We run and maintain the floor cleaners at hotel, camp-site and club pools, and our own workshop pays for every repair.
We need a corded pool-floor cleaning robot, with a trolley that carries it, its cable and its supply box.

1. Volume is 300 sets a year. A set should cost at most 1,900 euros to build, with tooling spread over three years.
2. It serves pools up to 25 x 12.5 m and 4 m deep, with the supply 3.5 m back from the middle of a long side.
3. It cleans that floor within two hours, on a brushed path at least 320 mm wide overall.
4. It moves at least 30 cubic metres of water an hour through a clean filter, passes 12 mm gravel and retains sand down to 0.15 mm.
5. It holds 6 kg of sand, keeps it when switched off, and is emptied without tools.
6. It crosses slopes and breaks of slope of up to 15 degrees.
7. It sinks upright and weighs no more than 3.5 kg in the water.
8. Its handle takes 250 N, since it comes out full of sand and water. Staff will pull on the cable just as hard.
9. It follows walls without a hard fixed part rubbing the liner.
10. The set weighs at most 30 kg without the floating cable. One person wheels it through a 700 mm gate, with grips 0.9 to 1.1 m high, and doesn't lift the robot to unload it.
11. It runs from our 230 V poolside outlets with 30 mA breakers and draws about 250 W. No more than 30 V DC may enter the water.
12. It lives in chlorinated water and is stored outdoors.
13. Our workshop changes pump, drives, brushes and cable with hand tools, without cutting or soldering a lead.

# The design

## What the pool asks for

From the supply to the far corner is √(12.5² + 16²) = 20.3 m, plus 4 m of depth. A 30 m cable reaches it with some slack.

The floor is 312 m². With tracks 0.3 m apart that is 1,040 m of travel, so the robot needs about 16 m/min to leave time for turning. At 4 m the water presses with 0.04 MPa on every seal and wall. Out of the water the case that counts is 250 N at the handle or on the cable.

## Voltage follows from the cable

Pump and wheels need about 9.3 A at 24 V. Two 4 mm² cores over 30 m have 0.26 ohm, so the cable takes 2.4 V. At 12 V the current doubles and the cable takes 4.8 V, 40 % of the supply. I choose 24 V, which stays under the 30 V limit.

## Bag outside, machinery inside

Six kilograms of sand fill 3.75 litres, and the cloth needs free area beyond that. A canister of 5.5 litres inside the body would be larger than the whole dry housing (102 x 169 x 198 mm, 3.4 litres). So a 105 micrometre bag sits on top of a vertical duct, outside the body. The wheels stand at the rear, the duct 170 mm ahead of their axis and the brush 287 mm ahead.

A rubber flap under the bag closes when the pump stops. Flap, collar and bag come off together after two latches are turned by 90 degrees.

## A pump that lets gravel through

This is much flow at little pressure, so I use an open three-bladed propeller and not a centrifugal wheel with narrow passages. With 46 mm pitch, a 22 mm hub and 90 mm tips it sweeps π(45² − 11²) mm² x 46 mm x 2,800 rpm = 46 m³/h. I estimate 37 m³/h against tower and clean bag.

Each blade covers 70 of its 120 degrees, which leaves a 24 mm opening at mid-radius. The tightest place above is 14.5 mm, between the motor can's flange and the duct. The front and rear rubber lips stand 12 mm off the floor.

The motor stands in its own aluminium can behind two shaft seals. The bearing goes onto the shaft before the motor enters the cap, so the press force doesn't pass through its balls.

## Two drives, and a brush without its own motor

Each wheel has a 4 N m worm gearmotor, and the robot steers by the difference in speed. At 29 rpm a 175 mm wheel runs 16 m/min.

On a 15 degree slope with a full bag, about 6.9 kg in water pulls back with 18 N. With 10 N allowed for cable drag, each wheel needs 28 x 0.0875 / 2 = 1.2 N m. The brush belt can take 2 N m more before its hub slips. That makes 3.2 N m of the 4.

A third motor for the brush would need another sealed housing, plug and driver. Instead each wheel shaft turns its half of the brush by a toothed belt, 48 to 16 teeth. The bristles then overrun the floor by only a fifth: they scrub gently, and help to push. The slip hub limits the belt to 2 N m / 22.9 mm = 87 N.

The wheel shafts are 17 mm stainless steel in two bearings 30 mm apart. On land a wheel carries up to 125 N, 90 mm outside the outer bearing: 11.3 N m, or 23 MPa.

## One dry housing

Separate cans for two gearmotors and the electronics would multiply lids and leads. One extruded aluminium case with two milled covers holds them all. Its 5 mm wall spans 159 mm: 0.04 x 159² / 8 x 6 / 5² = 30 MPa at 4 m, and at most three times that, 90 MPa, at the edges of the socket holes. 6063-T6 yields at about 170.

Cable, pump and wall sensor plug into sockets in the case. A toothed grip clamps the cable ahead of its plug and is screwed to a rib in the case, in line with the pull.

## Weight, floats and floor clearance

Steel, motors and a zinc anode make the robot too heavy in water, so nineteen blocks of rigid closed-cell foam fill the spaces under the shell. I estimate 3.2 kg left in water, three quarters of it on the wheels, with the lift 12 mm above the weight.

A 15 degree crest midway between wheels and brush rises about 143 x tan 7.5° = 19 mm. The lowest rigid parts there, the sole's clamping strips, are 24 mm up. Midway only rubber hangs lower, and it folds.

Four free rollers reach 224 mm from the middle, against 219 for the bristles and 211 for the wheels.

## What 300 a year allows

An injection mould for a shell this size might cost 80,000 euros, about 90 euros a set over 900 sets. A rotational mould costs roughly a tenth. So the shell is rotomoulded in 3 mm polypropylene as a closed body, and a router opens it.

Chassis, brush cheeks and arms are laser-cut 316 sheet, bent where needed. Injection moulding is kept for compact pieces: wheel hubs with overmoulded tyres, mouth ring and collar. The impeller, latches and cable grip are printed in nylon, which needs no tool.

## A trolley that needs no lifting

A level shelf would mean lifting some 15 kg. Here the cradle slopes to the ground, and the robot stands 5 degrees nose down with its brush on the floor, ready to drive off. The frame is 22 x 1.5 mm stainless tube and the cradle 2 mm sheet, to hold the mass down. Two pegs carry the cable.

The fanless power supply loses about 14 W and stands on a 3 mm aluminium plate, which also bolts the box to the uprights. The supply gives 14.6 A. The controller must stop the pump after 2 s over 9 A and limit each wheel to 1.8 A, 12.6 A together.

## Building and opening it

Chassis and sole come first, then the pump, the tested dry housing, the brush with its belts, the plugs and floats, and last the shell, wheels and bag.

The shell's screws sit behind the wheels, so wheels, mouth ring and shell come off first. The pump then leaves with four screws and one plug, once the sensor's lead beside it is eased aside. It is changed together with its duct, since its plug is wider than the 10 mm hole that the lead passes. A drive costs more time: the chassis flanges overlap the housing's covers, so the housing is lifted out before a cover comes off.

## Check against the brief

1. **Cost:** not costed; parts, labour and tooling have to be priced against the 1,900 euros before release. The rotomoulded shell, the belt-driven brush and the cut sheet parts serve it.
2. **Reach:** met, 24.3 m of 30. **Depth:** case wall calculated; the pump's can and all seals to be tested.
3. **Path:** met, about 365 mm overall, with gaps of some 30 mm in the middle and at each pulley. Tracks 0.3 m apart leave most of these strips to suction alone. Whether that cleans them is open; if a trial says no, the brush's gaps must be closed up. **Time:** 65 minutes plus turns for one pass, to be tested; a second pass to brush the strips would exceed two hours.
4. **Flow:** 37 m³/h estimated, to be tested. **Gravel:** 12 mm at the lips, with no slack, and less as tyres and bristles wear. So it isn't shown yet: it must be tried on worn tyres and brushes, and the lips cut shorter if stones stick. **Mesh:** met, 0.105 mm.
5. **Sand:** met by volume, 3.75 of 5.5 litres; emptying without tools met. The flap's hold is to be tested. With a clogged bag a little water may leak back at the collar's gasket, ahead of the cloth; the sand it takes along has to be measured.
6. **Slopes:** clearance met, grip not met. By weight alone, an empty robot needs a friction coefficient of about 0.36 before cable drag, and (8 + 10) / 23 = 0.8 with the 10 N allowed for it, too much to expect of wet tyres. The suction chamber under the sole must be sized to hold the robot down, with its lips still 12 mm up for the gravel; its pull, which fades as the bag fills and the flow drops, has to be worked out and tested with a full bag before release, and may cost flow. The model's chamber isn't yet sized for this.
7. **In water:** 3.2 kg estimated; weight and attitude to be tested.
8. **250 N:** stand-offs calculated; the handle is to be tested. Eight stand-offs carry the shell, 31 N each if shared evenly and about twice that at the front two on each side. Over their 30 mm length that bends a stud with about 2 N m. In M5 that would be 2,000 / 7.5 = 267 MPa; annealed 316 yields at about 205, and the robot could drop on someone's feet. So the studs are M8, with 2,000 / 31 = 65 MPa. The stand-offs are turned to order, since their outer ends keep an M5 thread: an M8 screw with its washer would reach the wheel. The cable grip's hold is also untested, and must be proved at 250 N before release.
9. **Walls:** met at the sides, where the rollers lead by 5 mm. Head-on, the bristles touch first.
10. **Trolley:** met: about 26 kg, some 550 mm wide with the cable hung, grips from about 915 to 1,010 mm, and the robot drives off.
11. **Supply:** met at 24 V; 9.3 x 24 / 0.94 = 237 W, to be measured.
12. **Corrosion:** 316, plastics, anodising and the anode address it; to be tested. Both bars and the drives' cartridges, whose noses are wet, aren't anodised in the model yet and must be. **Outdoors:** the polypropylene is UV-stabilised and the supply box is bought as IP65, but with its cut-outs it needs a rain test.
13. **Repair:** met, by screws and plugs, with the drives the slowest job: there a spring pin must also be driven out of the wheel shaft, to let the belt pulley off.

design.py (build123d, millimetres) builds the pieces and their assembly, and ends with product, the parts list, where each made piece names the folder of its shop programs. Part 1 of 4:

FILE: design.py
"""Corded pool-floor robot on its trolley."""

import functools
import math

from build123d import *


SIDES = (1, -1)  # left, right
UP = (Align.CENTER, Align.CENTER, Align.MIN)
DOWN = (Align.CENTER, Align.CENTER, Align.MAX)
LEAD_IN = 0.8  # chamfer on shaft ends

# ---- Robot. Its own frame: x toward the brush, y to its left, z up from the ground under the wheel axis.
WHEEL_R, WHEEL_Y, WHEEL_W = 87.5, 144, 67
BRUSH_X, BRUSH_Z = 287, 35
ROBOT_X, SLOPE = 282, 5  # its wheels stand on the cradle, its brush on the floor
ROBOT_Z = BRUSH_X * math.sin(math.radians(SLOPE)) + BRUSH_Z * (1 - math.cos(math.radians(SLOPE)))
ROBOT = Pos(ROBOT_X, 0, ROBOT_Z) * Rot(0, SLOPE, 0)
TOWER_X, TOWER_R, TOP_Z, RIM_Z = 170, 66, 298, 32

# Shell: control rows (x, y, z) of its left half, from the nose round to the back, lowest first
WALL, FLOOR_Z = 3, 14  # the moulding is closed; its floor is routed off up to RIM_Z
SKIRT = [(249, 0), (249, 75), (248, 150), (232, 188), (175, 201), (125, 204), (85, 204), (60, 200), (38, 180), (22, 140), (5, 124), (-45, 123), (-86, 121), (-100, 94), (-104, 47), (-104, 0)]
MOUTH = [(239, 0), (230, 35), (205, 60), (170, 69), (135, 60), (110, 35)]
SHELL_ROWS = [
    [(round(70 + (x - 70) * 0.88), round(y * 0.86), FLOOR_Z) for x, y in SKIRT],
    *[[(x, y, z) for x, y in SKIRT] for z in (FLOOR_Z, RIM_Z, 48)],
    [(x, y, z) for (x, y), z in zip(SKIRT, (76, 76, 71, 64, 62, 62, 62, 63, 66, 70, 72, 72, 72, 72, 72, 72))],
    [(246, 0, 88), (242, 68, 88), (237, 138, 83), (220, 172, 76), (172, 184, 75), (125, 187, 76), (88, 187, 77), (64, 184, 78), (42, 168, 82), (26, 136, 88), (8, 124, 90), (-44, 123, 90), (-84, 121, 90), (-99, 94, 90), (-104, 47, 90), (-104, 0, 90)],
    [(241, 0, 94), (233, 52, 95), (215, 105, 95), (190, 130, 93), (155, 138, 93), (120, 140, 95), (92, 142, 97), (70, 144, 99), (52, 142, 100), (36, 130, 102), (12, 124, 104), (-43, 123, 104), (-82, 121, 104), (-98, 93, 104), (-103, 47, 104), (-104, 0, 104)],
    [(239, 0, 104), (229, 42, 103), (203, 76, 102), (168, 90, 102), (132, 88, 103), (104, 82, 105), (86, 86, 107), (70, 102, 108), (58, 118, 110), (46, 125, 113), (18, 124, 118), (-42, 123, 118), (-80, 121, 118), (-96, 93, 118), (-102, 46, 118), (-103, 0, 118)],
    [(x, y, 138) for x, y in ((239, 0), (229, 39), (202, 67), (163, 78), (124, 74), (96, 62), (78, 60), (64, 88), (53, 110), (47, 123), (20, 124), (-40, 124), (-74, 120), (-92, 90), (-101, 46), (-102, 0))],
    [(x, y, 185) for x, y in ((239, 0), (229, 37), (203, 64), (165, 74), (128, 67), (100, 50), (80, 44), (60, 80), (50, 108), (45, 123), (18, 124), (-34, 124), (-68, 121), (-87, 92), (-97, 46), (-99, 0))],
    [(x, y, 232) for x, y in ((239, 0), (229, 35), (204, 61), (168, 70), (132, 62), (105, 40), (82, 26), (56, 62), (46, 104), (39, 121), (14, 123), (-28, 123), (-58, 120), (-79, 90), (-91, 46), (-94, 0))],
    [*[(x, y, 262) for x, y in MOUTH], (90, 20, 260), (40, 22, 255), (17, 76, 256), (14, 112, 257), (1, 119, 264), (-22, 119, 265), (-44, 114, 262), (-64, 84, 267), (-80, 44, 271), (-84, 0, 272)],
    [*[(x, y, 284) for x, y in MOUTH], (92, 21, 283), (45, 20, 282), (4, 32, 282), (-5, 66, 282), (-12, 76, 284), (-25, 76, 284), (-38, 72, 284), (-52, 56, 286), (-64, 30, 289), (-68, 0, 290)],
    [(x, y, TOP_Z) for x, y in (*MOUTH, (92, 21), (48, 20), (12, 23), (-5, 28), (-16, 30), (-26, 29), (-35, 25), (-42, 19), (-47, 10), (-49, 0))],
    [(x, y, TOP_Z) for x, y in ((227, 0), (219, 29), (199, 49), (170, 57), (141, 49), (119, 26), (96, 9), (48, 8), (12, 8), (-3, 9), (-12, 9), (-19, 9), (-24, 8), (-28, 6), (-30, 3), (-31, 0))],
]
PANEL_Y, PANEL_ROOT, PANEL_EDGE = 132, 104, 6  # raised side panel
PANEL = [(-76, 22, 8), (-62, 178, 120), (-36, 253, 30), (22, 253, 30), (41, 160, 120), (43, 22, 8)]  # x, z, corner radius
ARCH_R, ARCH_Y, ARCH_FOOT, ARCH_EDGE = 92, 126, 68, 5
HAND_X, HAND_Z, HAND_L, HAND_H, HAND_EDGE = 52, 263, 92, 32, 5  # hand hole for four fingers: middle, length, height, rounding
SHIELD_STEP, SHIELD_TOP = 0.4, 283  # raised shield on the tower's front, with a low step
SHIELD = [(120, SHIELD_TOP), (150, 255), (184, 188), (212, 157), (250, 142)]
INLET_AT, INLET_LEAN, INLET_R, INLET_EDGE, INLET_HOLE = (-74, 0, 283), 45, 20, 5, 25  # seat of the cable's sleeve; the plug passes its hole
VENTS = [(x + 8.5 * k, z - 2.5 * k) for x, z in ((-29, 224), (-46, 183)) for k in range(3)]
VENT_L, VENT_W, VENT_LEAN = 28, 3, 20
NOTCH_X, NOTCH_Y, NOTCH_Z, NOTCH_R = 230, (80, 138), 96, 8.5  # for the brush cheeks and the belts
BACK_X, BACK_Z = -60, 112  # the back is open below the rear bar
WINDOW_X, WINDOW_Z, WINDOW_H, WINDOW_W = -80, 190, 116, 48  # flood window in the back
MOUTH_R = 58
SHAFT_SLOT = 20
SHELL_SCREWS = [(-45, 72), (-45, 120), (26, 126), (20, 160)]  # x, z, behind the wheels
SHELL_STUD = 8, 8  # diameter and length of the stand-offs' studs; the pull at the handle would bend M5
RING_SCREW_Z, RING_SLEEVE_D, RING_SLEEVE_L = 290, 6, 13  # two sleeves pin the mouth ring to the tower

# Drive wheels
TYRE_T, TYRE_SHOULDER, DISH_R, DISH_Z, HUB_WALL = 4, 15, 68, 52, 3
HUB_BOSS_Z, HUB_SEAT_Z, HUB_WEB, HUB_BORE, HUB_PIN, HUB_PIN_L = 8, 44, 3.5, 14.1, 4, 22
DRAIN_D, DRAIN_Z, GRIP_TURN = 12, 34, 45
FLANGE_R, FLANGE_T, FLANGE_TEETH = 86, 6, 32  # blue toothed ring
FLANGE_BORE = 132

# Bars, rollers and brush
BAR_W, BAR_T, ROLLER_Y, BAR_SCREW_Y = 24, 8, 200, 114
FRONT_BAR_Z, REAR_BAR_X, REAR_BAR_Z = 88, -123, 134  # undersides
ROLLER_D, ROLLER_H, ROLLER_GAP = 48, 15, 0.5
BRUSH_R, CORE_R, TUFT_ROWS, TUFT_PITCH = 35, 17, 14, 6
LONG_Y, LONG_L, SHORT_Y, SHORT_L = 12, 90, 130.5, 72
DISC_D, DISC_W, DISC_Y = 50, 14, 108.5
GUARD_L, GUARD_PLAY, GUARD_WALL, GUARD_FLOOR, GUARD_SCREWS = 46, 3, 2.5, 1.5, (22, 40)  # from the brush's axis along the belt
BRUSH_SHAFT_D, BRUSH_SHAFT_Y, FLAT_W, FLAT_DEEP = 8, (1, 185), 6, 0.5  # one shaft a side; every set screw bears on a flat
HOLDER_W, HOLDER_SCREW_Y, SENSOR_D, SENSOR_Z, SENSOR_TAIL = 18, 15, 12, 66, 20
HOLDER_BOSS_Y = LONG_Y - 1.5  # each inner bush's flange is shut in between this boss and the brush
CHEEK_Y, CHEEK_FOOT_X, CHEEK_SCREWS_X, CHEEK_SCREW_Y = 126, (166, 226), (180, 212), 143

# Tower mouth, collar and bag
RING_R, RING_Z, SEAT_Z, MOULD_WALL = 70, 284, 301, 3
COLLAR_R, COLLAR_Z, COLLAR_SEAM_Z, COLLAR_TOP = 73.5, 287, 304, 325
NECK_R, NECK_TOP, BOSS_D, BOSS_H, WING_RIBS_X = 61, 341, 28, 1.5, (16, 29)  # the bag is tied on the neck; a round boss stands on the collar's front
LATCH_X, LATCH_Y, LUG_Z, LATCH_TURN = -20, 87, 290, 90
NUB_R, NUB_H, STOP_R, STOP_D, STOP_H = 11, 0.5, 5.5, 3, 3  # a nub clicks into the wing, and a pin stops the latch open and shut
CORD_TURN, CORD_LOCK_AT = 222, (-65, -62, 280)  # the bag's drawstring hangs at the rear right
# The empty bag hangs over the collar, its end folded up. Blown up it is 400 long and 140 across: 5.5 litres and 0.16 m2, for 3.75 litres of sand
BAG_TURN, BAG_WALL, BAG_WRAP = -4, 0.8, 88  # it wraps round the tower at that radius
BAG_FOLD = (79, 352)  # radius and height that it folds about
BAG_ROWS = [(0, 12, 146, 67, 0), (16, 11, 140, 72, 0.2), (30, 9, 100, 77, 0.5), (60, 7, 54, 80, 0.9), (95, 6, 32, 82, 1), (140, 6, 20, 82, 1), (180, 6, 16, 82, 1)]  # angle, inner and outer radius, half width, share of the wrap
BAG_TAIL = [(310, 84, 92, 82), (270, 81, 89, 84), (230, 80, 88, 84), (186, 80, 88, 84)]  # z, inner and outer radius, half width
BAG_END_Z, BAG_END_T = 280, 6

# Chassis and sole
STEEL_T, DECK_Z, DECK_X, DECK_Y = 3, 32, (86, 238), 158  # all that is rigid clears a crest of 20 degrees, which rises 26 between wheels and brush
BELT_NOTCH_Y, THROAT_SCREWS_R, PILOT_R = (106, 125), 59.5, 54
SOLE_T, SOLE_FLANGE, LIP_Z, RUNNER_Z, RUNNER_FLARE = 2, 12, 12, 5, 16  # the water comes in under the front and rear lips
SOLE_SCREWS_Y, LIP_FOLD, RUNNER_FOLD = (-140, -48, 48, 140), 80, 50  # degrees
ANODE_X, ANODE_SIZE, ANODE_SCREW_Y = -79, (30, 120, 22), 40  # it guards the aluminium against the stainless steel

# In water the floats leave 3.2 kg, three quarters of it on the wheels, and their lift acts 12 above the weight, so the robot sinks upright.
# Floats of rigid closed-cell PVC, each with its twin on the right: plane, thickness, outline
FLOATS = {
    "Tower float": (Plane.XZ.offset(-46), 22, [(43, DECK_Z), (106, DECK_Z), (106, 174), (80, 177, 14), (57, 228), (43, 240)]),
    "Flank float": (Plane.XZ.offset(-66.5), 20, [(43, DECK_Z), (121, DECK_Z), (121, 130), (108, 125, 14), (74, 126, 14), (55, 206), (43, 229)]),
    "Deck float": (Plane.XZ.offset(-110.5), 44, [(43, DECK_Z), (230, DECK_Z), (230, 77), (200, 89), (78, 99, 14), (55, 110, 14), (43, 156)]),
    "Nose float": (Plane.XY.offset(DECK_Z), 48, [(240, 16), (240, 66), (194, 66), (220, 48, 60), (236, 16)]),
    "Skirt float": (Plane.YZ.offset(98), 65, [(124, DECK_Z), (193, DECK_Z), (193, 58), (177, 71), (124, 90)]),
    "Cheek float": (Plane.YZ.offset(163), 50, [(134, DECK_Z + 7), (182, DECK_Z + 7), (182, 61), (160, 73), (134, 82)]),
    "Top float": (Plane.XZ.offset(-99), 75, [(-68, 214), (40, 214), (40, 221), (22, 242), (2, 244, 11), (-2, 262), (-44, 261, 10), (-59, 240)]),
    "Side float": (Plane.XZ.offset(-123), 24, [(-36, 116), (6, 116), (22, 230), (-38, 230), (-48, 170)]),
    "Back float": (Plane.YZ.offset(-82), 20, [(24, 90), (80, 90), (80, 170), (66, 214), (24, 214)]),
}
KEEL_FLOAT = [(43, DECK_Z), (103, DECK_Z), (103, 82), (92, 98), (43, 98)], 47  # outline and width, under the plugs

# Dry housing with the wheel drives and the control board
CASE_X, CASE_Z, CASE_Y, CASE_WALL, CASE_R, COVER_T = (-62, 40), (45, 214), 84, 5, 25, 15
COVER_Y = CASE_Y + COVER_T
PORTS = [(x, z) for x in (CASE_X[0] + 6.5, CASE_X[1] - 6.5) for z in (CASE_Z[0] + 6.5, CASE_Z[1] - 6.5)]
CHASSIS_SCREWS = [(-38, 54), (16, 54)]
GROOVE_W, GROOVE_DEEP = 2.5, 1.55  # for a 2 mm cord
BOARD_X, BOARD_Z, BOARD_L, BOARD_W, BOARD_T = -50, 130, 2 * CASE_Y - 0.6, 84, 1.6
CONTROL_PLUGS = {"supply": (0, 10), "pump": (0, 26), "bus": (72, -1), "left wheel": (-72, 32), "right wheel": (-72, 16), "sensor": (-72, 1)}  # on the board; the tall ones lie between the motors
MAIN_SOCKET_X, PUMP_SOCKET_Z, SENSOR_SOCKET_Z, PUMP_LEAD_Z = -36, 156, 184, 106
CABLE_PLUGS = {"Main": (22, 31, INLET_LEAN, 30), "Pump": (17, 26, 90, 26), "Sensor": (17, 48, 0, 0)}  # diameter, height of the elbow, its angle, its arm
POCKET, POCKET_DEEP = [(-46, 130, 7), (11, 130, 7), (11, 169, 7), (30, 169, 7), (30, 204, 20), (-46, 204, 14)], 11  # in each cover
MOTOR_Y, CARTRIDGE_R, NOSE_D, NOSE_Y = 48, 34, 38, 102
BEARING_Y, BEARING_D, BEARING_W, SEAL_Y, NOSE_RING_Y = (54, 84), 30, 7, 95, 88  # two 6903 bearings, 17 x 30 x 7
MOTOR_SCREWS, CARTRIDGE_SCREWS, MOTOR_PILOT = (24, (45, 135, 225, 315)), (29.5, (0, 90, 180)), 27  # radius, angles
SHAFT_D, STUB_D, SHAFT_COLLAR_D, SHAFT_Y, TANG = 17, 14, 20, 51, 5
# Each wheel turns its own half of the brush, so that the brush helps it steer. The slip hub's 2 N m are 87 N in a belt that bears 100
PULLEY_Y, WHEEL_PULLEY, BRUSH_PULLEY, BELT_TEETH, BELT_PITCH, BELT_W = 103, 48, 16, 227, 3, 9  # HTD 3M

# Cord grip: it takes the floating cable's pull past the plug into the dry housing
ANCHOR_L, ANCHOR_W, ANCHOR_T, ANCHOR_SCREW_Y = 32, 40, 6, 7
ANCHOR_RIB = 10, 15  # width and depth of the rib that its screws end in, under the case's top
CLAMP_INSET, CLAMP_L, CLAMP_H, CLAMP_EAR, CLAMP_SCREW_Y = 17.5, 10, 16, 12, 14  # it lies between the shell's sleeve and the plug
CLAMP_BORE, CLAMP_TOOTH = 17, 1  # the halves close face to face, and squeeze the cable's foamed jacket

# Pump: at 2800 rpm the screw sweeps 46 m3/h, and with 130 W it moves 37 against the 0.065 bar of the tower and a clean bag
BELL_R, BELL_H = 51, 12
THROAT_R, THROAT_TOP, THROAT_FLANGE_R, DUCT_D, DUCT_WALL, DUCT_Z = 46, 76, 66, 120, 2.5, (49, 286)
POSTS_R, CAP_Z, CAP_T, CAP_R, CAP_TOP = 51.7, 100, 12, 42, 131
CAN_R, CAN_T, CAN_TOP, CAN_SCREWS = 32.5, 1.5, 255, (39, (22, 112, 202, 292))
PUMP_SCREWS_R, PUMP_SHAFT_D, PUMP_SHAFT_Z, PUMP_FLAT_L = 20, 8, 58, 22
SEALED_HOLE = 4.3  # M4, ISO 273 fine, with no chamfer: a bonded seal's lip lies round its mouth
LEAD_D, LEAD_R, JACKET_D, CORE_D, LEAD_SLOT, GROMMET_D = 7, 25, 6.5, 2.4, (6, 9), 10  # the slot takes the cores out from under the motor
BLADES, BLADE_Z, BLADE_PITCH, BLADE_WRAP, BLADE_T, TIP_GAP = 3, 58, 46, 70, (5.5, 1.5), 1
BLADE_EDGE, BLADE_SECTIONS = 0.8, 9  # each blade is a lens that thins toward its leading and trailing edge
DIAGONALS = (45, 135, 225, 315)

# ---- Trolley, in the product's frame: the axle stands over x = 0
TUBE_D, TUBE_WALL, BEND_R = 22, 1.5, 48
POST_X, POST_Y, LOOP_Z, LOOP_X, SPLICE_Z = 130, 118, 66, -54, 245
KNEE_Z, HANDLE_L, HANDLE_LEAN, TWIST = 832, 200, 34, 17  # each upright is turned so that its handle splays and its peg toes in
PEG_Z, PEG_L, PEG_RISE = 760, 238, 30
GRIP_L, GRIP_D = 92, 29
CART_R, CART_W, CART_HUB, CART_Y, CART_RIM, AXLE_D = 90, 45, 54, 132, 62, 20
TREAD_GROOVES, TREAD_GROOVE = (-6, 0, 6), 2
CRADLE_T, CRADLE_Y, CRADLE_KNEE, CRADLE_NOSE = 2, 222, -16, 250  # along the robot's x
RAMP_L, RAMP_RISE, RAMP_Y, LIP_H = 168, 16, 140, 20
RELIEF = 2  # the lips are parted at the knee
STAY_T, STAY_SCREWS_X, CRUSH_TUBE = 4, (4, 74), (8, 1)  # where a bolt passes a tube, it clamps a sleeve
PLATE_T, PLATE_SCREWS_Z, SPLICE_SCREW_Z = 2, (560, 650), SPLICE_Z + 27

# Supply box
BOX_X, BOX_Y, BOX_Z, BOX_R, BOX_WALL, LID_D = (9, 116), 98, (447, 712), 16, 3, 24
BOX_PLATE_T, FLOOR_SCREWS_AT, PLATE_HOLES_AT = 3, (75, (500, 658)), (23, (464, 690))  # y, heights
PLATE_SLOTS, LONG_SLOT = [(53, 480, 22), (48, 502, 26), (42, 527, 32), (35, 548, 36)], (646, 96)  # y, z, length; z, length
PAD_AT, PAD_TILT, PAD_L, PAD_W, PAD_T, PAD_WALL = (60, 0, 743), 40, 84, 122, 22, 2.5  # touch panel: middle of its back
SOCKET_X, SOCKET_Z = 74, 612
CLEAT_X, CLEAT_T, CLEAT_SCREWS_Z = 42, 8, (530, 629)
SWITCH_AT, MAINS_GLAND_AT, PAD_GLAND_AT = (68, 600), (84, 482), (92, -66)
PAD_GAP, PAD_GASKET_T = 1.4, 2  # the bosses stop the squeeze of the foam gasket
PAD_PIVOT, BRACKET_SCREW_Y = (8, 9), 30  # the pivot along and above the panel's back
PSU_SIZE, PSU_Z, SUPPLY_BOARD_Y, SUPPLY_BOARD_Z = (66, 152, 36), 605, -58, 520
SUPPLY_BOARD_L, SUPPLY_BOARD_W, EARTH_AT = 100, 56, (0, 556)
SUPPLY_PLUGS = {"supply": (42, 0), "robot": (-42, 0), "bus": (-33, 22), "panel": (-20, 22), "aerial": (31, 9)}  # on the board
FUSE_AT = (24, -19)
CABLE_D, MAINS_D = 18, 8.5  # with its foamed jacket the floating cable weighs 235 g a metre, and displaces 254
COIL_X, COIL_TURNS = 154, 6  # turns in the inner layer
PLUG_AT, PLUG_LEAN = (205, -176, 288), 14
MAINS_PLUG_AT, MAINS_PLUG_WAY = (-46, 124, 513), (0.62, 0, 0.78)


def along(point, way, x=None):
    """A place whose z axis points that way."""
    return Location(Plane(point, x_dir=x, z_dir=way))


def sideways(side, y, x=0, z=WHEEL_R):
    """A place on the left or right side, its z axis pointing outward."""
    return along((x, side * y, z), (0, side, 0), (1, 0, 0))


def side_view(y):
    """The sketch plane (x, z) at that y; a positive extrusion goes toward -y."""
    return Plane.XZ.offset(-y)


def outline(corners, plane=Plane.XY):
    """A polygon through (u, v) or (u, v, corner radius)."""
    with BuildSketch() as sketch:
        area = sum(a[0] * b[1] - a[1] * b[0] for a, b in zip(corners, [*corners[1:], corners[0]]))
        Polygon(*[c[:2] for c in corners[:: 1 if area > 0 else -1]], align=None)
        for u, v, r in (c for c in corners if len(c) == 3):
            fillet(sketch.vertices().sort_by_distance((u, v, 0))[0], r)
    return plane * sketch.sketch


def plain(kind, x, y, *sizes):
    """A rectangle or circle with its middle at that point."""
    with BuildSketch() as sketch:
        with Locations((x, y)):
            kind(*sizes)
    return sketch.sketch


def turned(profile):
    """A body of revolution about z from its half section (radius, z)."""
    with BuildPart() as body:
        revolve(outline(profile, Plane.XZ), Axis.Z)
    return body.part


def flange(edge, t, angle, corners):
    """A sheet's bend, of inside radius t, and the leg behind it. edge: on the underside where the flat ends, x along it and y outward.
    A positive angle folds up. corners: the leg's outline, the first two on the bend. Gives the solid and the leg's plane."""
    hinge = 2 * t if angle > 0 else -t
    leg = Pos(0, 0, hinge) * Rot(angle, 0, 0) * Pos(0, 0, -hinge)
    with BuildPart() as bent:
        root = Face(Wire.make_polygon([(u, 0, z) for u, z in ((corners[0][0], 0), (corners[1][0], 0), (corners[1][0], t), (corners[0][0], t))]))
        revolve(root, Axis((0, 0, hinge), (math.copysign(1, angle), 0, 0)), abs(angle))
        extrude(outline(corners, Plane(leg)), t)
    return edge.location * bent.part, Plane(edge.location * leg)


def polar(radius, angles):
    return [(radius * math.cos(math.radians(a)), radius * math.sin(math.radians(a))) for a in angles]


# ---- Shell


def smooth(points, steps=4):
    """Points of the cubic B-spline on these control points; the first and last only steer its ends."""
    out = []
    for k in range((len(points) - 3) * steps + 1):
        i = min(k // steps, len(points) - 4)
        t = k / steps - i
        weights = ((1 - t) ** 3, 3 * t**3 - 6 * t**2 + 4, -3 * t**3 + 3 * t**2 + 3 * t + 1, t**3)
        out.append(tuple(sum(w * p[axis] for w, p in zip(weights, points[i:])) / 6 for axis in range(3)))
    return out


def half_body(wall):
    """The left half of the sculpted body, or of the room behind a wall of that thickness."""
    across = lambda p: (p[0], -p[1], p[2])
    beyond = lambda a, b: tuple(2 * u - v for u, v in zip(a, b))
    rings = [smooth([across(row[1]), *row, across(row[-2])]) for row in SHELL_ROWS]
    lines = [[Vector(p) for p in smooth([beyond(*c[:2]), *c, beyond(c[-1], c[-2])])] for c in zip(*rings)]
    first, last = ([Vector(across(tuple(p))) for p in lines[k]] for k in (1, -2))
    net = []
    for before, line, after in zip([first, *lines], lines, [*lines[1:], last]):
        outward = [(after[k] - before[k]).cross(line[k + 1] - line[k - 1]).normalized() for k in range(1, len(line) - 1)]
        net.append([p - n * wall for p, n in zip(line, [Vector(0, 0, -1), *outward, Vector(0, 0, 1)])])
    skin = Face.make_surface_from_array_of_points(net, tol=0.04, min_deg=3, max_deg=3)
    back, *_, nose = skin.edges().sort_by(Axis.X)
    floor, top = (e for e in skin.edges().sort_by(Axis.Z) if e not in (nose, back))
    seams = [Edge.make_line(e @ 0, e @ 1) for e in (floor, top)]
    return Solid(Shell([skin, Face(Wire([floor, seams[0]])), Face(Wire([top, seams[1]])), Face(Wire([nose, back, *seams]))])).fix()


def inlet_place():
    return along(INLET_AT, (-math.sin(math.radians(INLET_LEAN)), 0, math.cos(math.radians(INLET_LEAN))), (0, 1, 0))


def hand_hole(wall):
    """Points round a full oval, from its lowest."""
    full = lambda t, size: math.copysign(abs(t) ** 0.7, t) * (size / 2 + wall)
    return [(full(round(c, 9), HAND_L), full(round(s, 9), HAND_H)) for c, s in polar(1, range(-90, 270, 15))]


def shield_patch():
    with BuildPart() as patch:
        with BuildSketch(side_view(100)):
            with BuildLine():
                edge = Spline(*SHIELD)
                Polyline(edge @ 0, (SHIELD[-1][0], SHIELD_TOP), edge @ 1)
            make_face()
        extrude(amount=110)
        add(half_body(-SHIELD_STEP), mode=Mode.INTERSECT)
    return patch.part


@functools.cache
def shell_half(wall):
    """The left half as the mould forms it (wall 0), or the room inside."""
    with BuildPart() as panel:
        extrude(offset(outline(PANEL, side_view(PANEL_ROOT)), -wall) if wall else outline(PANEL, side_view(PANEL_ROOT)), PANEL_Y - PANEL_ROOT - wall, dir=(0, 1, 0))
        fillet(panel.faces().sort_by(Axis.Y)[-1].edges(), PANEL_EDGE - wall)
    with BuildPart() as inlet:
        with Locations(inlet_place() * Pos(0, 0, -wall)):
            Cylinder(INLET_R - wall, 24, align=DOWN)
        fillet(inlet.edges().filter_by(GeomType.CIRCLE).sort_by(Axis.Z)[-1], INLET_EDGE - wall)
        split(bisect_by=Plane.ZX)
    with BuildPart() as arch:  # below the rim it runs straight down, so that the mould has no thin wedge
        with BuildSketch(side_view(ARCH_Y - 0.85 * wall)) as opening:  # the wall is a little thinner on its floor
            with Locations((0, WHEEL_R)):
                Circle(ARCH_R + wall)
            Rectangle(2 * (ARCH_FOOT + wall), 2 * WHEEL_R)
            fillet(opening.vertices().filter_by_position(Axis.Y, FLOOR_Z, RIM_Z), 8 - wall)
        extrude(amount=-100)
        fillet(arch.faces().sort_by(Axis.Y)[0].edges(), wall or 1)
    with BuildPart() as half:
        add(half_body(wall))
        add(arch.part, mode=Mode.SUBTRACT)
        fillet(half.faces().filter_by(GeomType.CYLINDER).sort_by(SortBy.AREA)[-1].edges().sort_by(SortBy.LENGTH)[-1], ARCH_EDGE - wall)
        with BuildSketch(side_view(-1)):  # hand hole
            with BuildLine():
                Spline(*[(HAND_X + u, HAND_Z + v) for u, v in hand_hole(wall)], periodic=True)
            make_face()
        extrude(amount=-PANEL_Y, mode=Mode.SUBTRACT)
        fillet([e for e in half.faces().filter_by(GeomType.EXTRUSION).edges() if e.bounding_box().min.Y > 1], HAND_EDGE - wall)
        add(panel.part)
        if wall:  # the melt rounds the panel's root
            fillet([e for e in half.edges(Select.NEW) if e.bounding_box().max.Y < PANEL_Y - PANEL_EDGE - 0.5], 2.4)
        else:
            add(shield_patch())
        add(inlet.part)
    return half.part


def notch_outline():
    return outline([(NOTCH_X, NOTCH_Y[0], NOTCH_R), (BRUSH_X, NOTCH_Y[0]), (BRUSH_X, NOTCH_Y[1]), (NOTCH_X, NOTCH_Y[1], NOTCH_R)])


def make_shell():
    with BuildPart() as shell:
        add(shell_half(0))
        add(shell_half(WALL), mode=Mode.SUBTRACT)
        with Locations((TOWER_X, 0, RIM_Z)):  # open underside
            Box(800, 800, RIM_Z, align=DOWN, mode=Mode.SUBTRACT)
        with Locations((TOWER_X, 0, RING_SCREW_Z)):  # mouth
            Cylinder(MOUTH_R, 20, align=UP, mode=Mode.SUBTRACT)
        with BuildSketch(side_view(PANEL_Y + 1)):
            with Locations(*VENTS):
                SlotOverall(VENT_L, VENT_W, rotation=90 - VENT_LEAN)
            with Locations(*SHELL_SCREWS):
                Circle(5.5 / 2)
            SlotCenterPoint((0, RIM_Z), (0, WHEEL_R), SHAFT_SLOT)
        extrude(amount=WALL + 4, mode=Mode.SUBTRACT)
        with Locations(sideways(1, MOUTH_R, TOWER_X, RING_SCREW_Z)):
            Cylinder(RING_SLEEVE_D / 2 + 0.1, 12, align=UP, mode=Mode.SUBTRACT)
        extrude(notch_outline(), NOTCH_Z, mode=Mode.SUBTRACT)
        with BuildSketch(Plane.YZ.offset(WINDOW_X)):
            with Locations((0, WINDOW_Z)):
                SlotOverall(WINDOW_H, WINDOW_W, rotation=90)
        extrude(amount=-30, mode=Mode.SUBTRACT)
        with Locations((BACK_X, 0, BACK_Z)):
            Box(60, 3 * PANEL_Y, BACK_Z, align=(Align.MAX, Align.CENTER, Align.MAX), mode=Mode.SUBTRACT)
        with Locations(inlet_place()):
            Cylinder(INLET_HOLE / 2, 4 * WALL, mode=Mode.SUBTRACT)
        mirror(about=Plane.XZ)
    return shell.part


# ---- Drive wheels: z runs outward from the hub's open side

HUB_R = WHEEL_R - TYRE_T
DRAFT = math.tan(math.radians(1))
HUB_FACE_Z = WHEEL_W - TYRE_T


def grip_cross(inset):
    """The H-shaped hand grip in the wheel's dish."""
    u, bar, leg, long, short = 54 - inset, 12 - inset, 30 + inset, 48 - 2 * inset, 22 - inset / 2
    quarter = [(leg, bar, 5 + inset), (leg, long, 1), (u, short, 12 - inset)]
    half = quarter + [(x, -y, r) for x, y, r in quarter[::-1]]
    return Rot(0, 0, GRIP_TURN) * outline(half + [(-x, -y, r) for x, y, r in half])


def hub_body(inset, foot):
    """The hub as if it were solid, that far under its skin; foot: its half section on the open side."""
    rim, face, dish, floor = HUB_R - inset, HUB_FACE_Z - inset, DISH_R - HUB_WALL + inset, DISH_Z - inset
    with BuildPart() as body:
        add(turned([*foot, (rim, 0), (rim - face * DRAFT, face, TYRE_SHOULDER - TYRE_T - inset), (dish, face, 2 - inset / 2), (dish - 1, floor, 2 + inset), (0, floor)]))
        extrude(Pos(0, 0, floor) * grip_cross(inset), WHEEL_W - 2 - DISH_Z, dir=(0, 0, 1), taper=2)
    return body.part


def hub_moulding():
    with BuildPart() as ribs:  # their noses centre the toothed ring
        for turn in (GRIP_TURN, GRIP_TURN + 90):
            extrude(Rot(0, 0, turn) * outline([(-0.6, -4), (0.6, -4), (1.4, WHEEL_W), (-1.4, WHEEL_W)], Plane.XZ), WHEEL_R, both=True)
        add(hub_body(HUB_WALL / 2, [(0, 28), (10, 28), (58, -4), (FLANGE_BORE / 2 - 0.6, -4), (FLANGE_BORE / 2 - 0.1, 0)]), mode=Mode.INTERSECT)
    with BuildPart() as hub:
        add(hub_body(0, [(0, 0)]))
        add(hub_body(HUB_WALL, [(0, 0)]), mode=Mode.SUBTRACT)
        add(ribs.part)
        with Locations((0, 0, HUB_BOSS_Z)):  # boss on the shaft
            Cone(STUB_D / 2 + 2.9, STUB_D / 2 + 3.9, WHEEL_W - 3 - HUB_BOSS_Z, align=UP)
            Cone(STUB_D / 2 - 0.1, STUB_D / 2 - 0.45, HUB_SEAT_Z - HUB_BOSS_Z, align=UP, mode=Mode.SUBTRACT)
            Cylinder(6.6 / 2, WHEEL_W, align=UP, mode=Mode.SUBTRACT)
        with Locations((0, 0, HUB_SEAT_Z + HUB_WEB)):
            Cone(7.6, 8, WHEEL_W - HUB_SEAT_Z, align=UP, mode=Mode.SUBTRACT)
        extrude(Pos(0, 0, HUB_BOSS_Z) * plain(Rectangle, 0, 0, 30, HUB_PIN + 0.2), 5.5, taper=0.6, mode=Mode.SUBTRACT)  # slot for the drive pin
    return hub.part


def make_wheel_hub():
    with BuildPart() as hub:
        add(hub_moulding())
        with Locations((0, 0, HUB_SEAT_Z)):
            Cylinder(HUB_BORE / 2, HUB_SEAT_Z, align=DOWN, mode=Mode.SUBTRACT)
        with Locations(along((HUB_R, 0, DRAIN_Z), (1, 0, 0))):
            Cylinder(DRAIN_D / 2, 14, mode=Mode.SUBTRACT)
    return hub.part


def make_tyre():
    lean = HUB_FACE_Z * DRAFT
    with BuildPart() as tyre:
        add(turned([(WHEEL_R, 0, 3), (WHEEL_R - lean, WHEEL_W, TYRE_SHOULDER), (DISH_R, WHEEL_W, 2), (DISH_R - 0.3, HUB_FACE_Z), (HUB_R - lean, HUB_FACE_Z, TYRE_SHOULDER - TYRE_T), (HUB_R, 0)]))
        with Locations(along((HUB_R, 0, DRAIN_Z), (1, 0, 0))):
            Cylinder(DRAIN_D / 2, 14, mode=Mode.SUBTRACT)
    return tyre.part


def make_toothed_ring():
    with BuildPart() as ring:
        with BuildSketch():
            Circle(FLANGE_R)
            Circle(FLANGE_BORE / 2, mode=Mode.SUBTRACT)
            with PolarLocations(FLANGE_R, FLANGE_TEETH, 180 / FLANGE_TEETH):
                SlotOverall(11, 7, mode=Mode.SUBTRACT)
        extrude(amount=FLANGE_T)
    return ring.part


# ---- Bars, rollers and brush


def make_rear_bar():
    with BuildPart() as flat:
        with BuildSketch():
            SlotCenterToCenter(2 * ROLLER_Y, BAR_W, rotation=90)
        extrude(amount=BAR_T)
        with Locations(*[(0, s * ROLLER_Y, BAR_T) for s in SIDES]):
            Hole(6.6 / 2)
        with Locations(*[(0, s * BAR_SCREW_Y, BAR_T) for s in SIDES]):
            CounterSinkHole(5.5 / 2, 11.2 / 2, counter_sink_angle=90)
    return flat.part


def make_front_bar():
    with BuildPart() as flat:
        add(make_rear_bar())
        with Locations(*[(0, s * HOLDER_SCREW_Y, BAR_T) for s in SIDES]):  # M4, for the sensor holder
            Hole(2)
    return flat.part


ROLLER = [(5.1, 0), (5.1, -ROLLER_H + 2.5), (8, -ROLLER_H + 2.5), (8, -ROLLER_H), (ROLLER_D / 2, -ROLLER_H, 4), (ROLLER_D / 2, 0, 4)]


def make_guide_roller():
    return turned(ROLLER)


def tuft_places(length, dome):
    """Root and direction of each tuft: straight rows, and rings round the dome of an end segment."""
    straight = length - (CORE_R if dome else 2)
    rings = [(3 + k * TUFT_PITCH, 0, TUFT_ROWS) for k in range(int((straight - 2) / TUFT_PITCH) + 1)]
    rings += [(straight, 22, TUFT_ROWS), (straight, 46, 10), (straight, 70, 5)] if dome else []
    for z, rise, count in rings:
        for x, y in polar(math.cos(math.radians(rise)), [360 * (k + 0.5) / count for k in range(count)]):
            way = Vector(x, y, math.sin(math.radians(rise)))
            yield along(Vector(0, 0, z) + way * CORE_R, way)


def tufts(length, dome):
    with BuildPart() as tuft:
        with BuildSketch():
            RegularPolygon(1.2, 6)
        extrude(amount=BRUSH_R - CORE_R - 0.1, taper=-2.5)
    return Compound([place * tuft.part.solid() for place in tuft_places(length, dome)])


def brush_core(length, dome):
    with BuildPart() as core:
        if dome:
            Cylinder(CORE_R, length - CORE_R, align=UP)
            with Locations((0, 0, length - CORE_R)):
                Sphere(CORE_R)
        else:
            Cylinder(CORE_R, length, align=UP)
        Cylinder(BRUSH_SHAFT_D / 2 + 0.03, BRUSH_SHAFT_Y[1] - SHORT_Y + 1 if dome else length, align=UP, mode=Mode.SUBTRACT)
        with Locations(along((0, 0, 2 * TUFT_PITCH), (1, 0, 0))):  # for the set screw
            Cylinder(2, CORE_R, align=UP, mode=Mode.SUBTRACT)
    return core.part


BELT_SPAN, BELT_FALL = math.hypot(BRUSH_X, WHEEL_R - BRUSH_Z), math.degrees(math.atan2(WHEEL_R - BRUSH_Z, BRUSH_X))
PITCH_R = [teeth * BELT_PITCH / (2 * math.pi) for teeth in (WHEEL_PULLEY, BRUSH_PULLEY)]
BELT_SPREAD = math.asin((PITCH_R[0] - PITCH_R[1]) / BELT_SPAN)
WHEEL_HUB_D, BRUSH_HUB_D = 32, 16  # the pulleys' hubs


def round_belt(away, length):
    """That far outside the belt's pitch line, round the brush's pulley and on toward the wheel at -x."""
    r = PITCH_R[1] + away
    x, y, far = r * math.sin(BELT_SPREAD), r * math.cos(BELT_SPREAD), r / math.cos(BELT_SPREAD) + length * math.tan(BELT_SPREAD)
    with BuildSketch() as loop:
        with BuildLine():
            Polyline((x, y), (-length, far), (-length, -far), (x, -y))
            ThreePointArc((x, -y), (r, 0), (x, y))
        make_face()
    return loop.sketch


def belt_guard(disc=None):
    """Keeps sand and fingers from the brush's pulley; the cheek closes it. z runs outward."""
    deep = CHEEK_Y - DISC_Y
    with BuildPart() as guard:
        extrude(round_belt(GUARD_PLAY + GUARD_WALL, GUARD_L), deep, dir=(0, 0, 1))
        if disc:
            add(disc)
        extrude(Pos(0, 0, GUARD_FLOOR) * round_belt(GUARD_PLAY, GUARD_L + 1), deep, dir=(0, 0, 1), mode=Mode.SUBTRACT)
        Cylinder(BRUSH_HUB_D / 2 + 1, deep, align=UP, mode=Mode.SUBTRACT)
        with Locations(*[(-u, 0, deep) for u in GUARD_SCREWS]):
            Cylinder(3.5, deep - 1, align=DOWN)
            Cylinder(2.3 / 2, 10, align=DOWN, mode=Mode.SUBTRACT)
    return guard.part


def make_belt_guard():
    return belt_guard()


def make_brush_disc():
    """The guard on the right."""
    return belt_guard(turned([(0, 0), (DISC_D / 2, 0, 3), (DISC_D / 2, DISC_W, 3), (0, DISC_W)]))


BUSH = [(4.1, -4.5), (4.6, -4.5), (5.03, -3.7), (5.03, 0), (7.5, 0), (7.5, 1), (4.1, 1)]


def make_bush():
    """Of acetal, which hardly swells in water; pressed in, it leaves the shaft 0.14 of play"""
    return turned(BUSH)


# ---- Tower mouth, collar and bag: about the tower's axis, at the robot's heights

FLAP_R, FLAP_T, FLAP_LIFT, FLAP_SCREW_Y = 58, 2, 60, 27
FLAP_SEAT_R, FLAP_SEAT_T, FLAP_BAR, RIB_W = (54, 66), 6, 10, 3  # the ribs carry the flap under the sand
FLAP_Z = NECK_TOP + FLAP_SEAT_T
SPIGOT_R, SPIGOT_Z, RING_NUT_Y = (53.4, 55.2, 57.2), (274, 280), 55  # bore, seat of the O-ring 110 x 3, pilot in the duct
GASKET_R, GASKET_T, GASKET_GAP = (55, NECK_R + 0.6), 3, 2  # the gasket's push holds the wings against the latches


def drafted(sketch, z0, z1):
    """A moulded boss or rib: it narrows by a degree from z0 to z1."""
    return extrude(Pos(0, 0, z0) * sketch, abs(z1 - z0), dir=(0, 0, z1 - z0), taper=1, mode=Mode.PRIVATE)


def ring_moulding():
    (bore, seat, pilot), (end, step), lip, w = SPIGOT_R, SPIGOT_Z, NECK_R + 0.3, MOULD_WALL
    with BuildPart() as ring:
        add(turned([(RING_R - 0.25, RING_Z), (RING_R, TOP_Z), (TOWER_R + 1.2, TOP_Z), (TOWER_R + 1.45, RING_Z)]))  # skirt
        add(drafted(plain(Rectangle, -TOWER_R, 0, 34, 112), RING_Z - 1, TOP_Z), mode=Mode.SUBTRACT)  # clears the handle
        top = [(RING_R, TOP_Z), (RING_R, SEAT_Z), (lip + 2.6, SEAT_Z), (lip + 2.3, SEAT_Z + 5), (lip + 0.4, SEAT_Z + 5), (lip, SEAT_Z), (bore + 0.1, SEAT_Z)]  # seat, and a lip that centres the collar
        add(turned([*top, (bore, TOP_Z), (bore + 0.25, end), (seat - 0.1, end), (seat, step), (pilot - 0.2, step), (pilot, TOP_Z)]))
        for s in SIDES:
            add(drafted(plain(Rectangle, 0, s * (TOWER_R + 1.95), 12, 3.9), TOP_Z, RING_Z))  # pad for the sleeve
            add([drafted(plain(Rectangle, 0, s * 51, 11.6, 10), TOP_Z, z) for z in (RING_Z, SEAT_Z)])  # pocket for its nut
            add(drafted(plain(Rectangle, 0, s * (RING_NUT_Y - 3.1), 7.7, 6.6), SEAT_Z, RING_SCREW_Z - 4.1), mode=Mode.SUBTRACT)
            lug = outline([(LATCH_X - 9, s * 62.5), (LATCH_X - 9, s * (LATCH_Y + 9), 8), (LATCH_X + 9, s * (LATCH_Y + 9), 8), (LATCH_X + 9, s * LATCH_Y), (LATCH_X + 33, s * LATCH_Y, 4), (LATCH_X + 33, s * 67.5), (LATCH_X + 12, s * 68.5)])
            add([drafted(lug, TOP_Z, TOP_Z - w), drafted(plain(Circle, LATCH_X, s * LATCH_Y, 4.8), TOP_Z, LUG_Z)])
            add(drafted(plain(RectangleRounded, LATCH_X + 21, s * (LATCH_Y - 6.5), 22, 11, 3), TOP_Z, TOP_Z + 18))  # guard beside the latch
            add(drafted(plain(RectangleRounded, LATCH_X + 21, s * (LATCH_Y - 6.5), 17, 6, 1), TOP_Z - w, TOP_Z + 15.5), mode=Mode.SUBTRACT)
            for x, y in polar(STOP_R, [90 - LATCH_TURN / 2]):
                add(drafted(plain(Circle, LATCH_X + x, s * (LATCH_Y + y), STOP_D / 2), TOP_Z, TOP_Z + STOP_H))
        with Locations(*[(LATCH_X, s * LATCH_Y, SEAT_Z) for s in SIDES]):
            Cylinder(4.3 / 2, SEAT_Z - RING_Z, align=DOWN, mode=Mode.SUBTRACT)
    return ring.part


def make_mouth_ring():
    with BuildPart() as ring:
        add(ring_moulding())
        for d, y in ((RING_SLEEVE_D + 0.1, TOWER_R - 1), (4.3, RING_NUT_Y - 1)):
            with Locations(*[sideways(s, y, 0, RING_SCREW_Z) for s in SIDES]):
                Cylinder(d / 2, 6, align=UP, mode=Mode.SUBTRACT)
    return ring.part


def make_collar_gasket():
    return tube(2 * GASKET_R[1], GASKET_R[1] - GASKET_R[0], GASKET_T)


def make_collar():
    w, deck, foot = MOULD_WALL, COLLAR_TOP - MOULD_WALL, SEAT_Z + GASKET_GAP
    wall = [(RING_R + 0.1, deck), (RING_R + 0.45, COLLAR_Z), (COLLAR_R - 0.6, COLLAR_Z), (COLLAR_R - 0.4, COLLAR_SEAM_Z), (COLLAR_R - 0.2, COLLAR_SEAM_Z), (COLLAR_R, deck), (COLLAR_R - 0.1, COLLAR_TOP, 1)]
    neck = [(NECK_R + 0.2, COLLAR_TOP), (NECK_R, NECK_TOP), (NECK_R - w + 0.3, NECK_TOP), (NECK_R - w + 0.1, deck), (NECK_R - w + 0.3, foot), (NECK_R, foot), (NECK_R + 0.2, deck)]
    with BuildPart() as collar:
        add(turned(wall + neck))
        extrude(outline([(-80, 280), (36, 280), (22, SEAT_Z, 8), (-80, SEAT_Z)], side_view(80)), 160, dir=(0, -1, 0), mode=Mode.SUBTRACT)  # the apron stays at the front only
        with BuildSketch(Plane.XY.offset(COLLAR_TOP)):  # wings that the latches hold down
            with Locations((LATCH_X + 12, 0)):
                RectangleRounded(84, 2 * (LATCH_Y - 8), 10)
            Circle(COLLAR_R - 2, mode=Mode.SUBTRACT)
        extrude(amount=-w)
        for x in WING_RIBS_X:
            root = math.sqrt((COLLAR_R - 1.5) ** 2 - x**2)
            add([drafted(plain(Rectangle, x, s * (root + 3.5), 2, 7), deck, COLLAR_SEAM_Z - 1) for s in SIDES])
        with Locations(along((COLLAR_R + BOSS_H, 0, COLLAR_SEAM_Z), (1, 0, 0))):
            Cone(BOSS_D / 2, BOSS_D / 2 - 1.5, BOSS_H + 2.4, align=DOWN)
        with Locations(*[(LATCH_X, s * (LATCH_Y - NUB_R), COLLAR_TOP) for s in SIDES]):  # dimples
            Cone(0.8, 1.8, NUB_H + 0.1, align=DOWN, mode=Mode.SUBTRACT)
    return collar.part


def make_latch():
    """A turn button; its finger points to -y, over the collar's wing."""
    height = COLLAR_TOP - TOP_Z
    with BuildPart() as latch:
        with BuildSketch(Plane.XY.offset(height)):
            with Locations((0, -4)):
                SlotCenterToCenter(8, 14, rotation=90)
        extrude(amount=4)
        chamfer(latch.faces().sort_by(Axis.Z)[0].edges(), 1.2)  # rides up on the wing
        Cylinder(7, height + 4, align=UP)
        with Locations((0, -7.5, height + 4)):  # thumb rib
            Box(8, 5, 6, align=UP)
        with Locations((0, -NUB_R, height)):
            Cone(0.8, 1.6, NUB_H, align=DOWN)
        with BuildSketch():  # the stop pin's way
            apex = -STOP_D / 2 / math.sin(math.radians(LATCH_TURN / 2))
            Polygon((0, apex), *[(x, apex + y) for x, y in polar(16, (90 - LATCH_TURN / 2, 90 + LATCH_TURN / 2))], align=None)
            Circle(STOP_R - STOP_D / 2 - 0.4, mode=Mode.SUBTRACT)
        extrude(amount=STOP_H + 0.5, mode=Mode.SUBTRACT)
        Cylinder(4.3 / 2, 2 * height, align=UP, mode=Mode.SUBTRACT)
    return latch.part


def bag_rings(wall):
    """Oval sections of the bag, from its neck over the fold, down the tower and up again to its closed end."""
    (r, z), (low, near, far, wide) = BAG_FOLD, BAG_TAIL[-1]
    about = lambda x0, z0, radius, angle: (x0 - radius * math.cos(math.radians(angle)), z0 + radius * math.sin(math.radians(angle)))
    rows = [(*about(r, z, inner, a), *about(r, z, outer, a), half, wrap) for a, inner, outer, half, wrap in BAG_ROWS]
    rows += [(inner, height, outer, height, half, 1) for height, inner, outer, half in BAG_TAIL]
    rows += [(*about(far + 1.5, low - 4, 1.5 + BAG_END_T, -a), *about(far + 1.5, low - 4, 1.5, -a), wide, 1) for a in (45, 135)]
    rows += [(out + 2.5 + BAG_END_T, height, out + 2.5, height, half, 1) for height, out, half in ((low, far, wide), (240, far, wide), (BAG_END_Z, far + 2, wide - 4))]
    for x0, z0, x1, z1, half, wrap in bag_sections(rows)[: -1 if wall else None]:
        middle, across = Vector(x0 + x1, 0, z0 + z1) / 2, Vector(x1 - x0, 0, z1 - z0) / 2
        flat = [middle + across.normalized() * (across.length - wall) * c + Vector(0, (half - wall) * s, 0) for c, s in polar(1, range(0, 360, 10))]
        points = [p - Vector(wrap * (BAG_WRAP - math.sqrt(BAG_WRAP**2 - p.Y**2)), 0, 0) for p in flat]
        yield Edge.make_spline(points, periodic=True, parameters=list(range(len(points) + 1)))


def bag_sections(rows):
    thirds = [smooth([line[0], line[0], *line, line[-1], line[-1]], 2) for line in ([row[:3] for row in rows], [row[3:] for row in rows])]
    return [(*a, *b) for a, b in zip(*thirds)]


def make_bag():
    outside, inside = list(bag_rings(0)), list(bag_rings(BAG_WALL))
    rings = [*outside[::-1], *inside]
    with BuildPart() as bag:
        cloth = [Face.make_surface_from_curves(a, b) for a, b in zip(rings, rings[1:])]
        add(Solid(Shell([Face(Wire([rings[0]])), *cloth, Face(Wire([rings[-1]]))])).fix())
    return bag.part


def make_bag_hem():
    """The drawstring gathers it on the collar's neck, under the rim of the flap's seat."""
    rim, low = FLAP_SEAT_R[1] + 0.2, COLLAR_TOP + 0.5
    return turned([(NECK_R + 0.1, low + 1), (RING_R + 1.5, low, 6), (RING_R + 2, NECK_TOP + 4, 8), (rim + 0.8, BAG_FOLD[1]), (rim, BAG_FOLD[1]), (rim, NECK_TOP), (NECK_R - 0.1, NECK_TOP)])

def make_cord_lock():
    """The cord runs through it along x."""
    with BuildPart() as lock:
        add(turned([(0, -12), (6, -12, 2), (6, 6), (4.5, 6), (4.5, 9), (6, 9), (6, 13, 2), (0, 13)]))
        with Locations(along((0, 0, 0), (1, 0, 0))):
            Cylinder(3.2, 14, mode=Mode.SUBTRACT)
    return lock.part


def make_flap_seat():
    """Welded on the collar's neck, so that the flap comes off with the bag and keeps its catch in."""
    with BuildPart() as seat:
        with BuildSketch():
            Circle(FLAP_SEAT_R[1])
            Circle(FLAP_SEAT_R[0], mode=Mode.SUBTRACT)
            Rectangle(FLAP_BAR, 2 * FLAP_SEAT_R[0] + 4)
            for y in (-FLAP_SCREW_Y, 0, FLAP_SCREW_Y):
                with Locations((0, y)):
                    Rectangle(2 * math.sqrt(FLAP_R**2 - y**2), RIB_W)
            with Locations(*[(0, s * FLAP_SCREW_Y) for s in SIDES]):
                Circle(4.5 / 2, mode=Mode.SUBTRACT)
        extrude(amount=FLAP_SEAT_T)
    return seat.part


def make_flap():
    """Non-return flap: both halves lift with the flow"""
    with BuildPart() as flap:
        Cylinder(FLAP_R, FLAP_T, align=UP)
        with Locations(*[(0, s * FLAP_SCREW_Y, FLAP_T) for s in SIDES]):
            Hole(4.5 / 2)
    return flap.part


def make_flap_strip():
    with BuildPart() as strip:
        with BuildSketch():
            SlotOverall(100, FLAP_BAR, rotation=90)
            with Locations(*[(0, s * FLAP_SCREW_Y) for s in SIDES]):
                Circle(4.5 / 2, mode=Mode.SUBTRACT)
        extrude(amount=PLATE_T)
    return strip.part


# ---- Chassis, in the robot's frame

THROAT_SCREWS = [(TOWER_X + x, y) for x, y in polar(THROAT_SCREWS_R, DIAGONALS)]
UNDER_Z, SOLE_STRIPS_X = DECK_Z - STEEL_T, (DECK_X[0] + SOLE_FLANGE / 2, DECK_X[1] - SOLE_FLANGE / 2)
SOLE_SCREWS = [(x, y) for x in SOLE_STRIPS_X for y in SOLE_SCREWS_Y]
ANODE_SCREWS = [(ANODE_X, s * ANODE_SCREW_Y) for s in SIDES]
CHEEK_SCREWS = [(x, s * CHEEK_SCREW_Y) for s in SIDES for x in CHEEK_SCREWS_X]
CHASSIS_WINDOW, DECK_WINDOWS = [(-46, 76, 12), (24, 76, 12)], ((130, 192), 88.5, (50, 33))  # the deck floats close these: x, y, size


def both_sides(half):
    return half + [(c[0], -c[1], *c[2:]) for c in half[::-1]]


def make_chassis():
    t, flat_y, (x0, x1), (back, front) = STEEL_T, COVER_Y - STEEL_T, CASE_X, DECK_X
    with BuildPart() as chassis:
        shelf = [(ANODE_X - ANODE_SIZE[0] / 2, ANODE_SIZE[1] / 2 + 2, 6), (x0, ANODE_SIZE[1] / 2 + 2, 6)]
        notch = [(front, BELT_NOTCH_Y[1], 2), *[(front - SOLE_FLANGE, y, 2) for y in BELT_NOTCH_Y[::-1]], (front, BELT_NOTCH_Y[0], 2)]
        plan = [*shelf, (x0, flat_y), (x1, flat_y), (x1, flat_y - 4), (x1 + 6, flat_y - 4), (x1 + 6, 108, 4), (back, 108, 16), (back, DECK_Y, 6), (front, DECK_Y, 6), *notch]
        extrude(outline(both_sides(plan), Plane.XY.offset(UNDER_Z)), t)
        for s in SIDES:
            high = CHASSIS_SCREWS[0][1] + 9 - DECK_Z - t
            add(flange(Plane((0, s * flat_y, UNDER_Z), x_dir=(s, 0, 0), z_dir=(0, 0, 1)), t, 90, [(s * x0, 0), (s * x1, 0), (s * x1, high, 5), (s * x0, high, 5)])[0])
        extrude(outline(both_sides(CHASSIS_WINDOW), Plane.XY.offset(UNDER_Z)), t, mode=Mode.SUBTRACT)
        with BuildSketch(Plane.XY.offset(UNDER_Z)):
            with Locations(*[(x, s * DECK_WINDOWS[1]) for x in DECK_WINDOWS[0] for s in SIDES]):
                RectangleRounded(*DECK_WINDOWS[2], 6)
        extrude(amount=t, mode=Mode.SUBTRACT)
        with Locations(*[sideways(1, 0, x, z) for x, z in CHASSIS_SCREWS]):
            Cylinder(5.5 / 2, 3 * COVER_Y, mode=Mode.SUBTRACT)
        for d, places in ((2 * PILOT_R, [(TOWER_X, 0)]), (5.5, THROAT_SCREWS + ANODE_SCREWS), (4, SOLE_SCREWS)):
            with Locations(*[(x, y, DECK_Z) for x, y in places]):
                Cylinder(d / 2, t, align=DOWN, mode=Mode.SUBTRACT)
        with BuildSketch(Plane.XY.offset(UNDER_Z)):  # the cheeks slide in these to tighten the belts, from below
            with Locations(*CHEEK_SCREWS):
                SlotOverall(11.5, 5.5)
        extrude(amount=t, mode=Mode.SUBTRACT)
    return chassis.part


SOLE_Z = UNDER_Z - SOLE_T
LIPS_X = (DECK_X[0] + SOLE_FLANGE + SOLE_T / 2, DECK_X[1] - SOLE_FLANGE - SOLE_T / 2)
LIP_ROOT_Z = SOLE_Z - STEEL_T - 1


def make_sole():
    """A rubber frame whose four lips make a suction chamber along the brush, and fold away over a crest or a drain."""
    (back, front), t = DECK_X, SOLE_T
    runner = [(DECK_Y - t, SOLE_Z), (DECK_Y - t, LIP_ROOT_Z), (DECK_Y + RUNNER_FLARE - 2.6, RUNNER_Z), (DECK_Y + RUNNER_FLARE, RUNNER_Z), (DECK_Y, LIP_ROOT_Z + 0.7), (DECK_Y, SOLE_Z)]
    with BuildPart() as sole:
        with BuildSketch(Plane.XY.offset(SOLE_Z)):
            with Locations(((back + front) / 2, 0)):
                RectangleRounded(front - back, 2 * DECK_Y, 6)
                Rectangle(LIPS_X[1] - LIPS_X[0] - t, 2 * DECK_Y - 18, mode=Mode.SUBTRACT)
            with Locations(*SOLE_SCREWS):
                Circle(4.5 / 2, mode=Mode.SUBTRACT)
        extrude(amount=t)
        with Locations(*[(x, 0, SOLE_Z) for x in LIPS_X]):
            Box(t, 2 * DECK_Y - 8, SOLE_Z - LIP_Z, align=DOWN)
        for s in SIDES:
            extrude(outline([(s * y, z) for y, z in runner], Plane.YZ.offset(LIPS_X[0])), LIPS_X[1] - LIPS_X[0], dir=(1, 0, 0))
    return sole.part


def make_sole_strip():
    """Clamps the sole; its underside lies on z = 0."""
    with BuildPart() as strip:
        with BuildSketch():
            SlotOverall(2 * DECK_Y - 12, SOLE_FLANGE - 0.5, rotation=90)
        extrude(amount=STEEL_T)
        with Locations(*[along((0, y, 0), (0, 0, -1)) for y in SOLE_SCREWS_Y]):
            CounterSinkHole(4.5 / 2, 9 / 2, counter_sink_angle=90)
    return strip.part


def foam_block(name):
    _, thickness, corners = FLOATS[name]
    with BuildPart() as block:
        extrude(outline(corners), thickness)
    return block.part


def make_tower_float():
    return foam_block("Tower float")


def make_flank_float():
    return foam_block("Flank float")


def make_deck_float():
    return foam_block("Deck float")


def make_nose_float():
    return foam_block("Nose float")


def make_skirt_float():
    return foam_block("Skirt float")


def make_cheek_float():
    return foam_block("Cheek float")


def make_top_float():
    return foam_block("Top float")


def make_side_float():
    return foam_block("Side float")


def make_back_float():
    return foam_block("Back float")


def make_keel_float():
    with BuildPart() as block:
        extrude(outline(KEEL_FLOAT[0]), KEEL_FLOAT[1])
    return block.part


GUARD_HOLES = [(BRUSH_X + x, BRUSH_Z + z) for u in GUARD_SCREWS for x, z in polar(u, [180 - BELT_FALL])]


def make_left_cheek():
    """Carries a brush shaft, the belt's guard and the front bar."""
    t, (x0, x1) = STEEL_T, CHEEK_FOOT_X
    low, high, x2, x3 = DECK_Z + 2 * t, FRONT_BAR_Z - 2 * t, BRUSH_X - BAR_W / 2, BRUSH_X + BAR_W / 2
    face = side_view(CHEEK_Y + t)
    with BuildPart() as cheek:
        web = [(x0, low), (x1, low), (x1, low + 4), (240, low + 4, 4), (244, 28, 4), (x3, 20, 12), (x3, high), (x2, high), (x2, high - 5), (232, high - 5, 20), (x0, low + 14, 6)]
        extrude(outline(web, face), t)
        extrude(outline([(234, 58, 3), (280, 52, 4), (284, 70, 4), (246, 70, 4)], face), t, mode=Mode.SUBTRACT)
        add(flange(Plane((0, CHEEK_Y + t, high), x_dir=(1, 0, 0), z_dir=(0, -1, 0)), t, 90, [(x2, 0), (x3, 0), (x3, 20, 4), (x2, 20, 4)])[0])
        add(flange(Plane((0, CHEEK_Y + t, low), x_dir=(-1, 0, 0), z_dir=(0, -1, 0)), t, -90, [(-x0, 0), (-x1, 0), (-x1, 21, 4), (-x0, 21, 4)])[0])
        for d, places in ((10, [(BRUSH_X, BRUSH_Z)]), (3.2, GUARD_HOLES)):
            with Locations(*[sideways(1, CHEEK_Y, x, z) for x, z in places]):
                Cylinder(d / 2, t, align=UP, mode=Mode.SUBTRACT)
        with Locations((BRUSH_X, BAR_SCREW_Y, FRONT_BAR_Z)):
            Cylinder(5.5 / 2, t, align=DOWN, mode=Mode.SUBTRACT)
        with Locations(*[(x, CHEEK_SCREW_Y, DECK_Z) for x in CHEEK_SCREWS_X]):  # M5
            Cylinder(2.5, t, align=UP, mode=Mode.SUBTRACT)
    return cheek.part


def make_right_cheek():
    with BuildPart() as cheek:
        add(mirror(make_left_cheek(), Plane.XZ, mode=Mode.PRIVATE))
    return cheek.part


ARM_Y = COVER_Y + STEEL_T


def make_left_arm():
    """Carries the rear bar, on edge to a knock; it shares the screws of chassis and housing."""
    t, (x0, z), (x1, _) = STEEL_T, *CHASSIS_SCREWS
    high, x2, x3 = REAR_BAR_Z - 2 * t, REAR_BAR_X - BAR_W / 2, REAR_BAR_X + BAR_W / 2
    with BuildPart() as arm:
        web = [(x1 + 9, z - 12, 6), (x1 + 9, z + 9, 6), (x0 - 14, z + 9, 20), (x3, 104, 10), (x3, high), (x2, high), (x2, 84, 20), (x0 - 36, z - 12, 30)]
        extrude(outline(web, side_view(ARM_Y + t)), t)
        add(flange(Plane((0, ARM_Y + t, high), x_dir=(1, 0, 0), z_dir=(0, -1, 0)), t, -90, [(x2, 0), (x3, 0), (x3, 16, 4), (x2, 16, 4)])[0])
        with Locations(*[sideways(1, ARM_Y, x, z) for x, z in CHASSIS_SCREWS], Pos(REAR_BAR_X, BAR_SCREW_Y, REAR_BAR_Z - t)):
            Cylinder(5.5 / 2, t, align=UP, mode=Mode.SUBTRACT)
    return arm.part


def make_right_arm():
    with BuildPart() as arm:
        add(mirror(make_left_arm(), Plane.XZ, mode=Mode.PRIVATE))
    return arm.part


STUD_L, STUD_SLOT = ROLLER_H + ROLLER_GAP, (2, 1)
ROLLER_STUD = [(3, 0), (3, -STUD_L), (7.5, -STUD_L), (7.5, 2 - STUD_L + 0.3), (5, 2 - STUD_L + 0.3), (5, -0.5), (4.5, 0)]


def make_roller_stud():
    with BuildPart() as stud:
        add(turned(ROLLER_STUD))
        with Locations((0, 0, -STUD_L)):  # for a screwdriver
            Box(20, *STUD_SLOT, align=UP, mode=Mode.SUBTRACT)
    return stud.part


PULLEY_HUB, PULLEY_SCREW, PULLEY_FLANGE, PULLEY_FACE = 7.5, 3.25, 1.2, 10.3
BRUSH_SCREWS_Y = [y + 2 * TUFT_PITCH for y in (LONG_Y, SHORT_Y)]
PULLEY_SCREW_Y = PULLEY_Y + PULLEY_SCREW
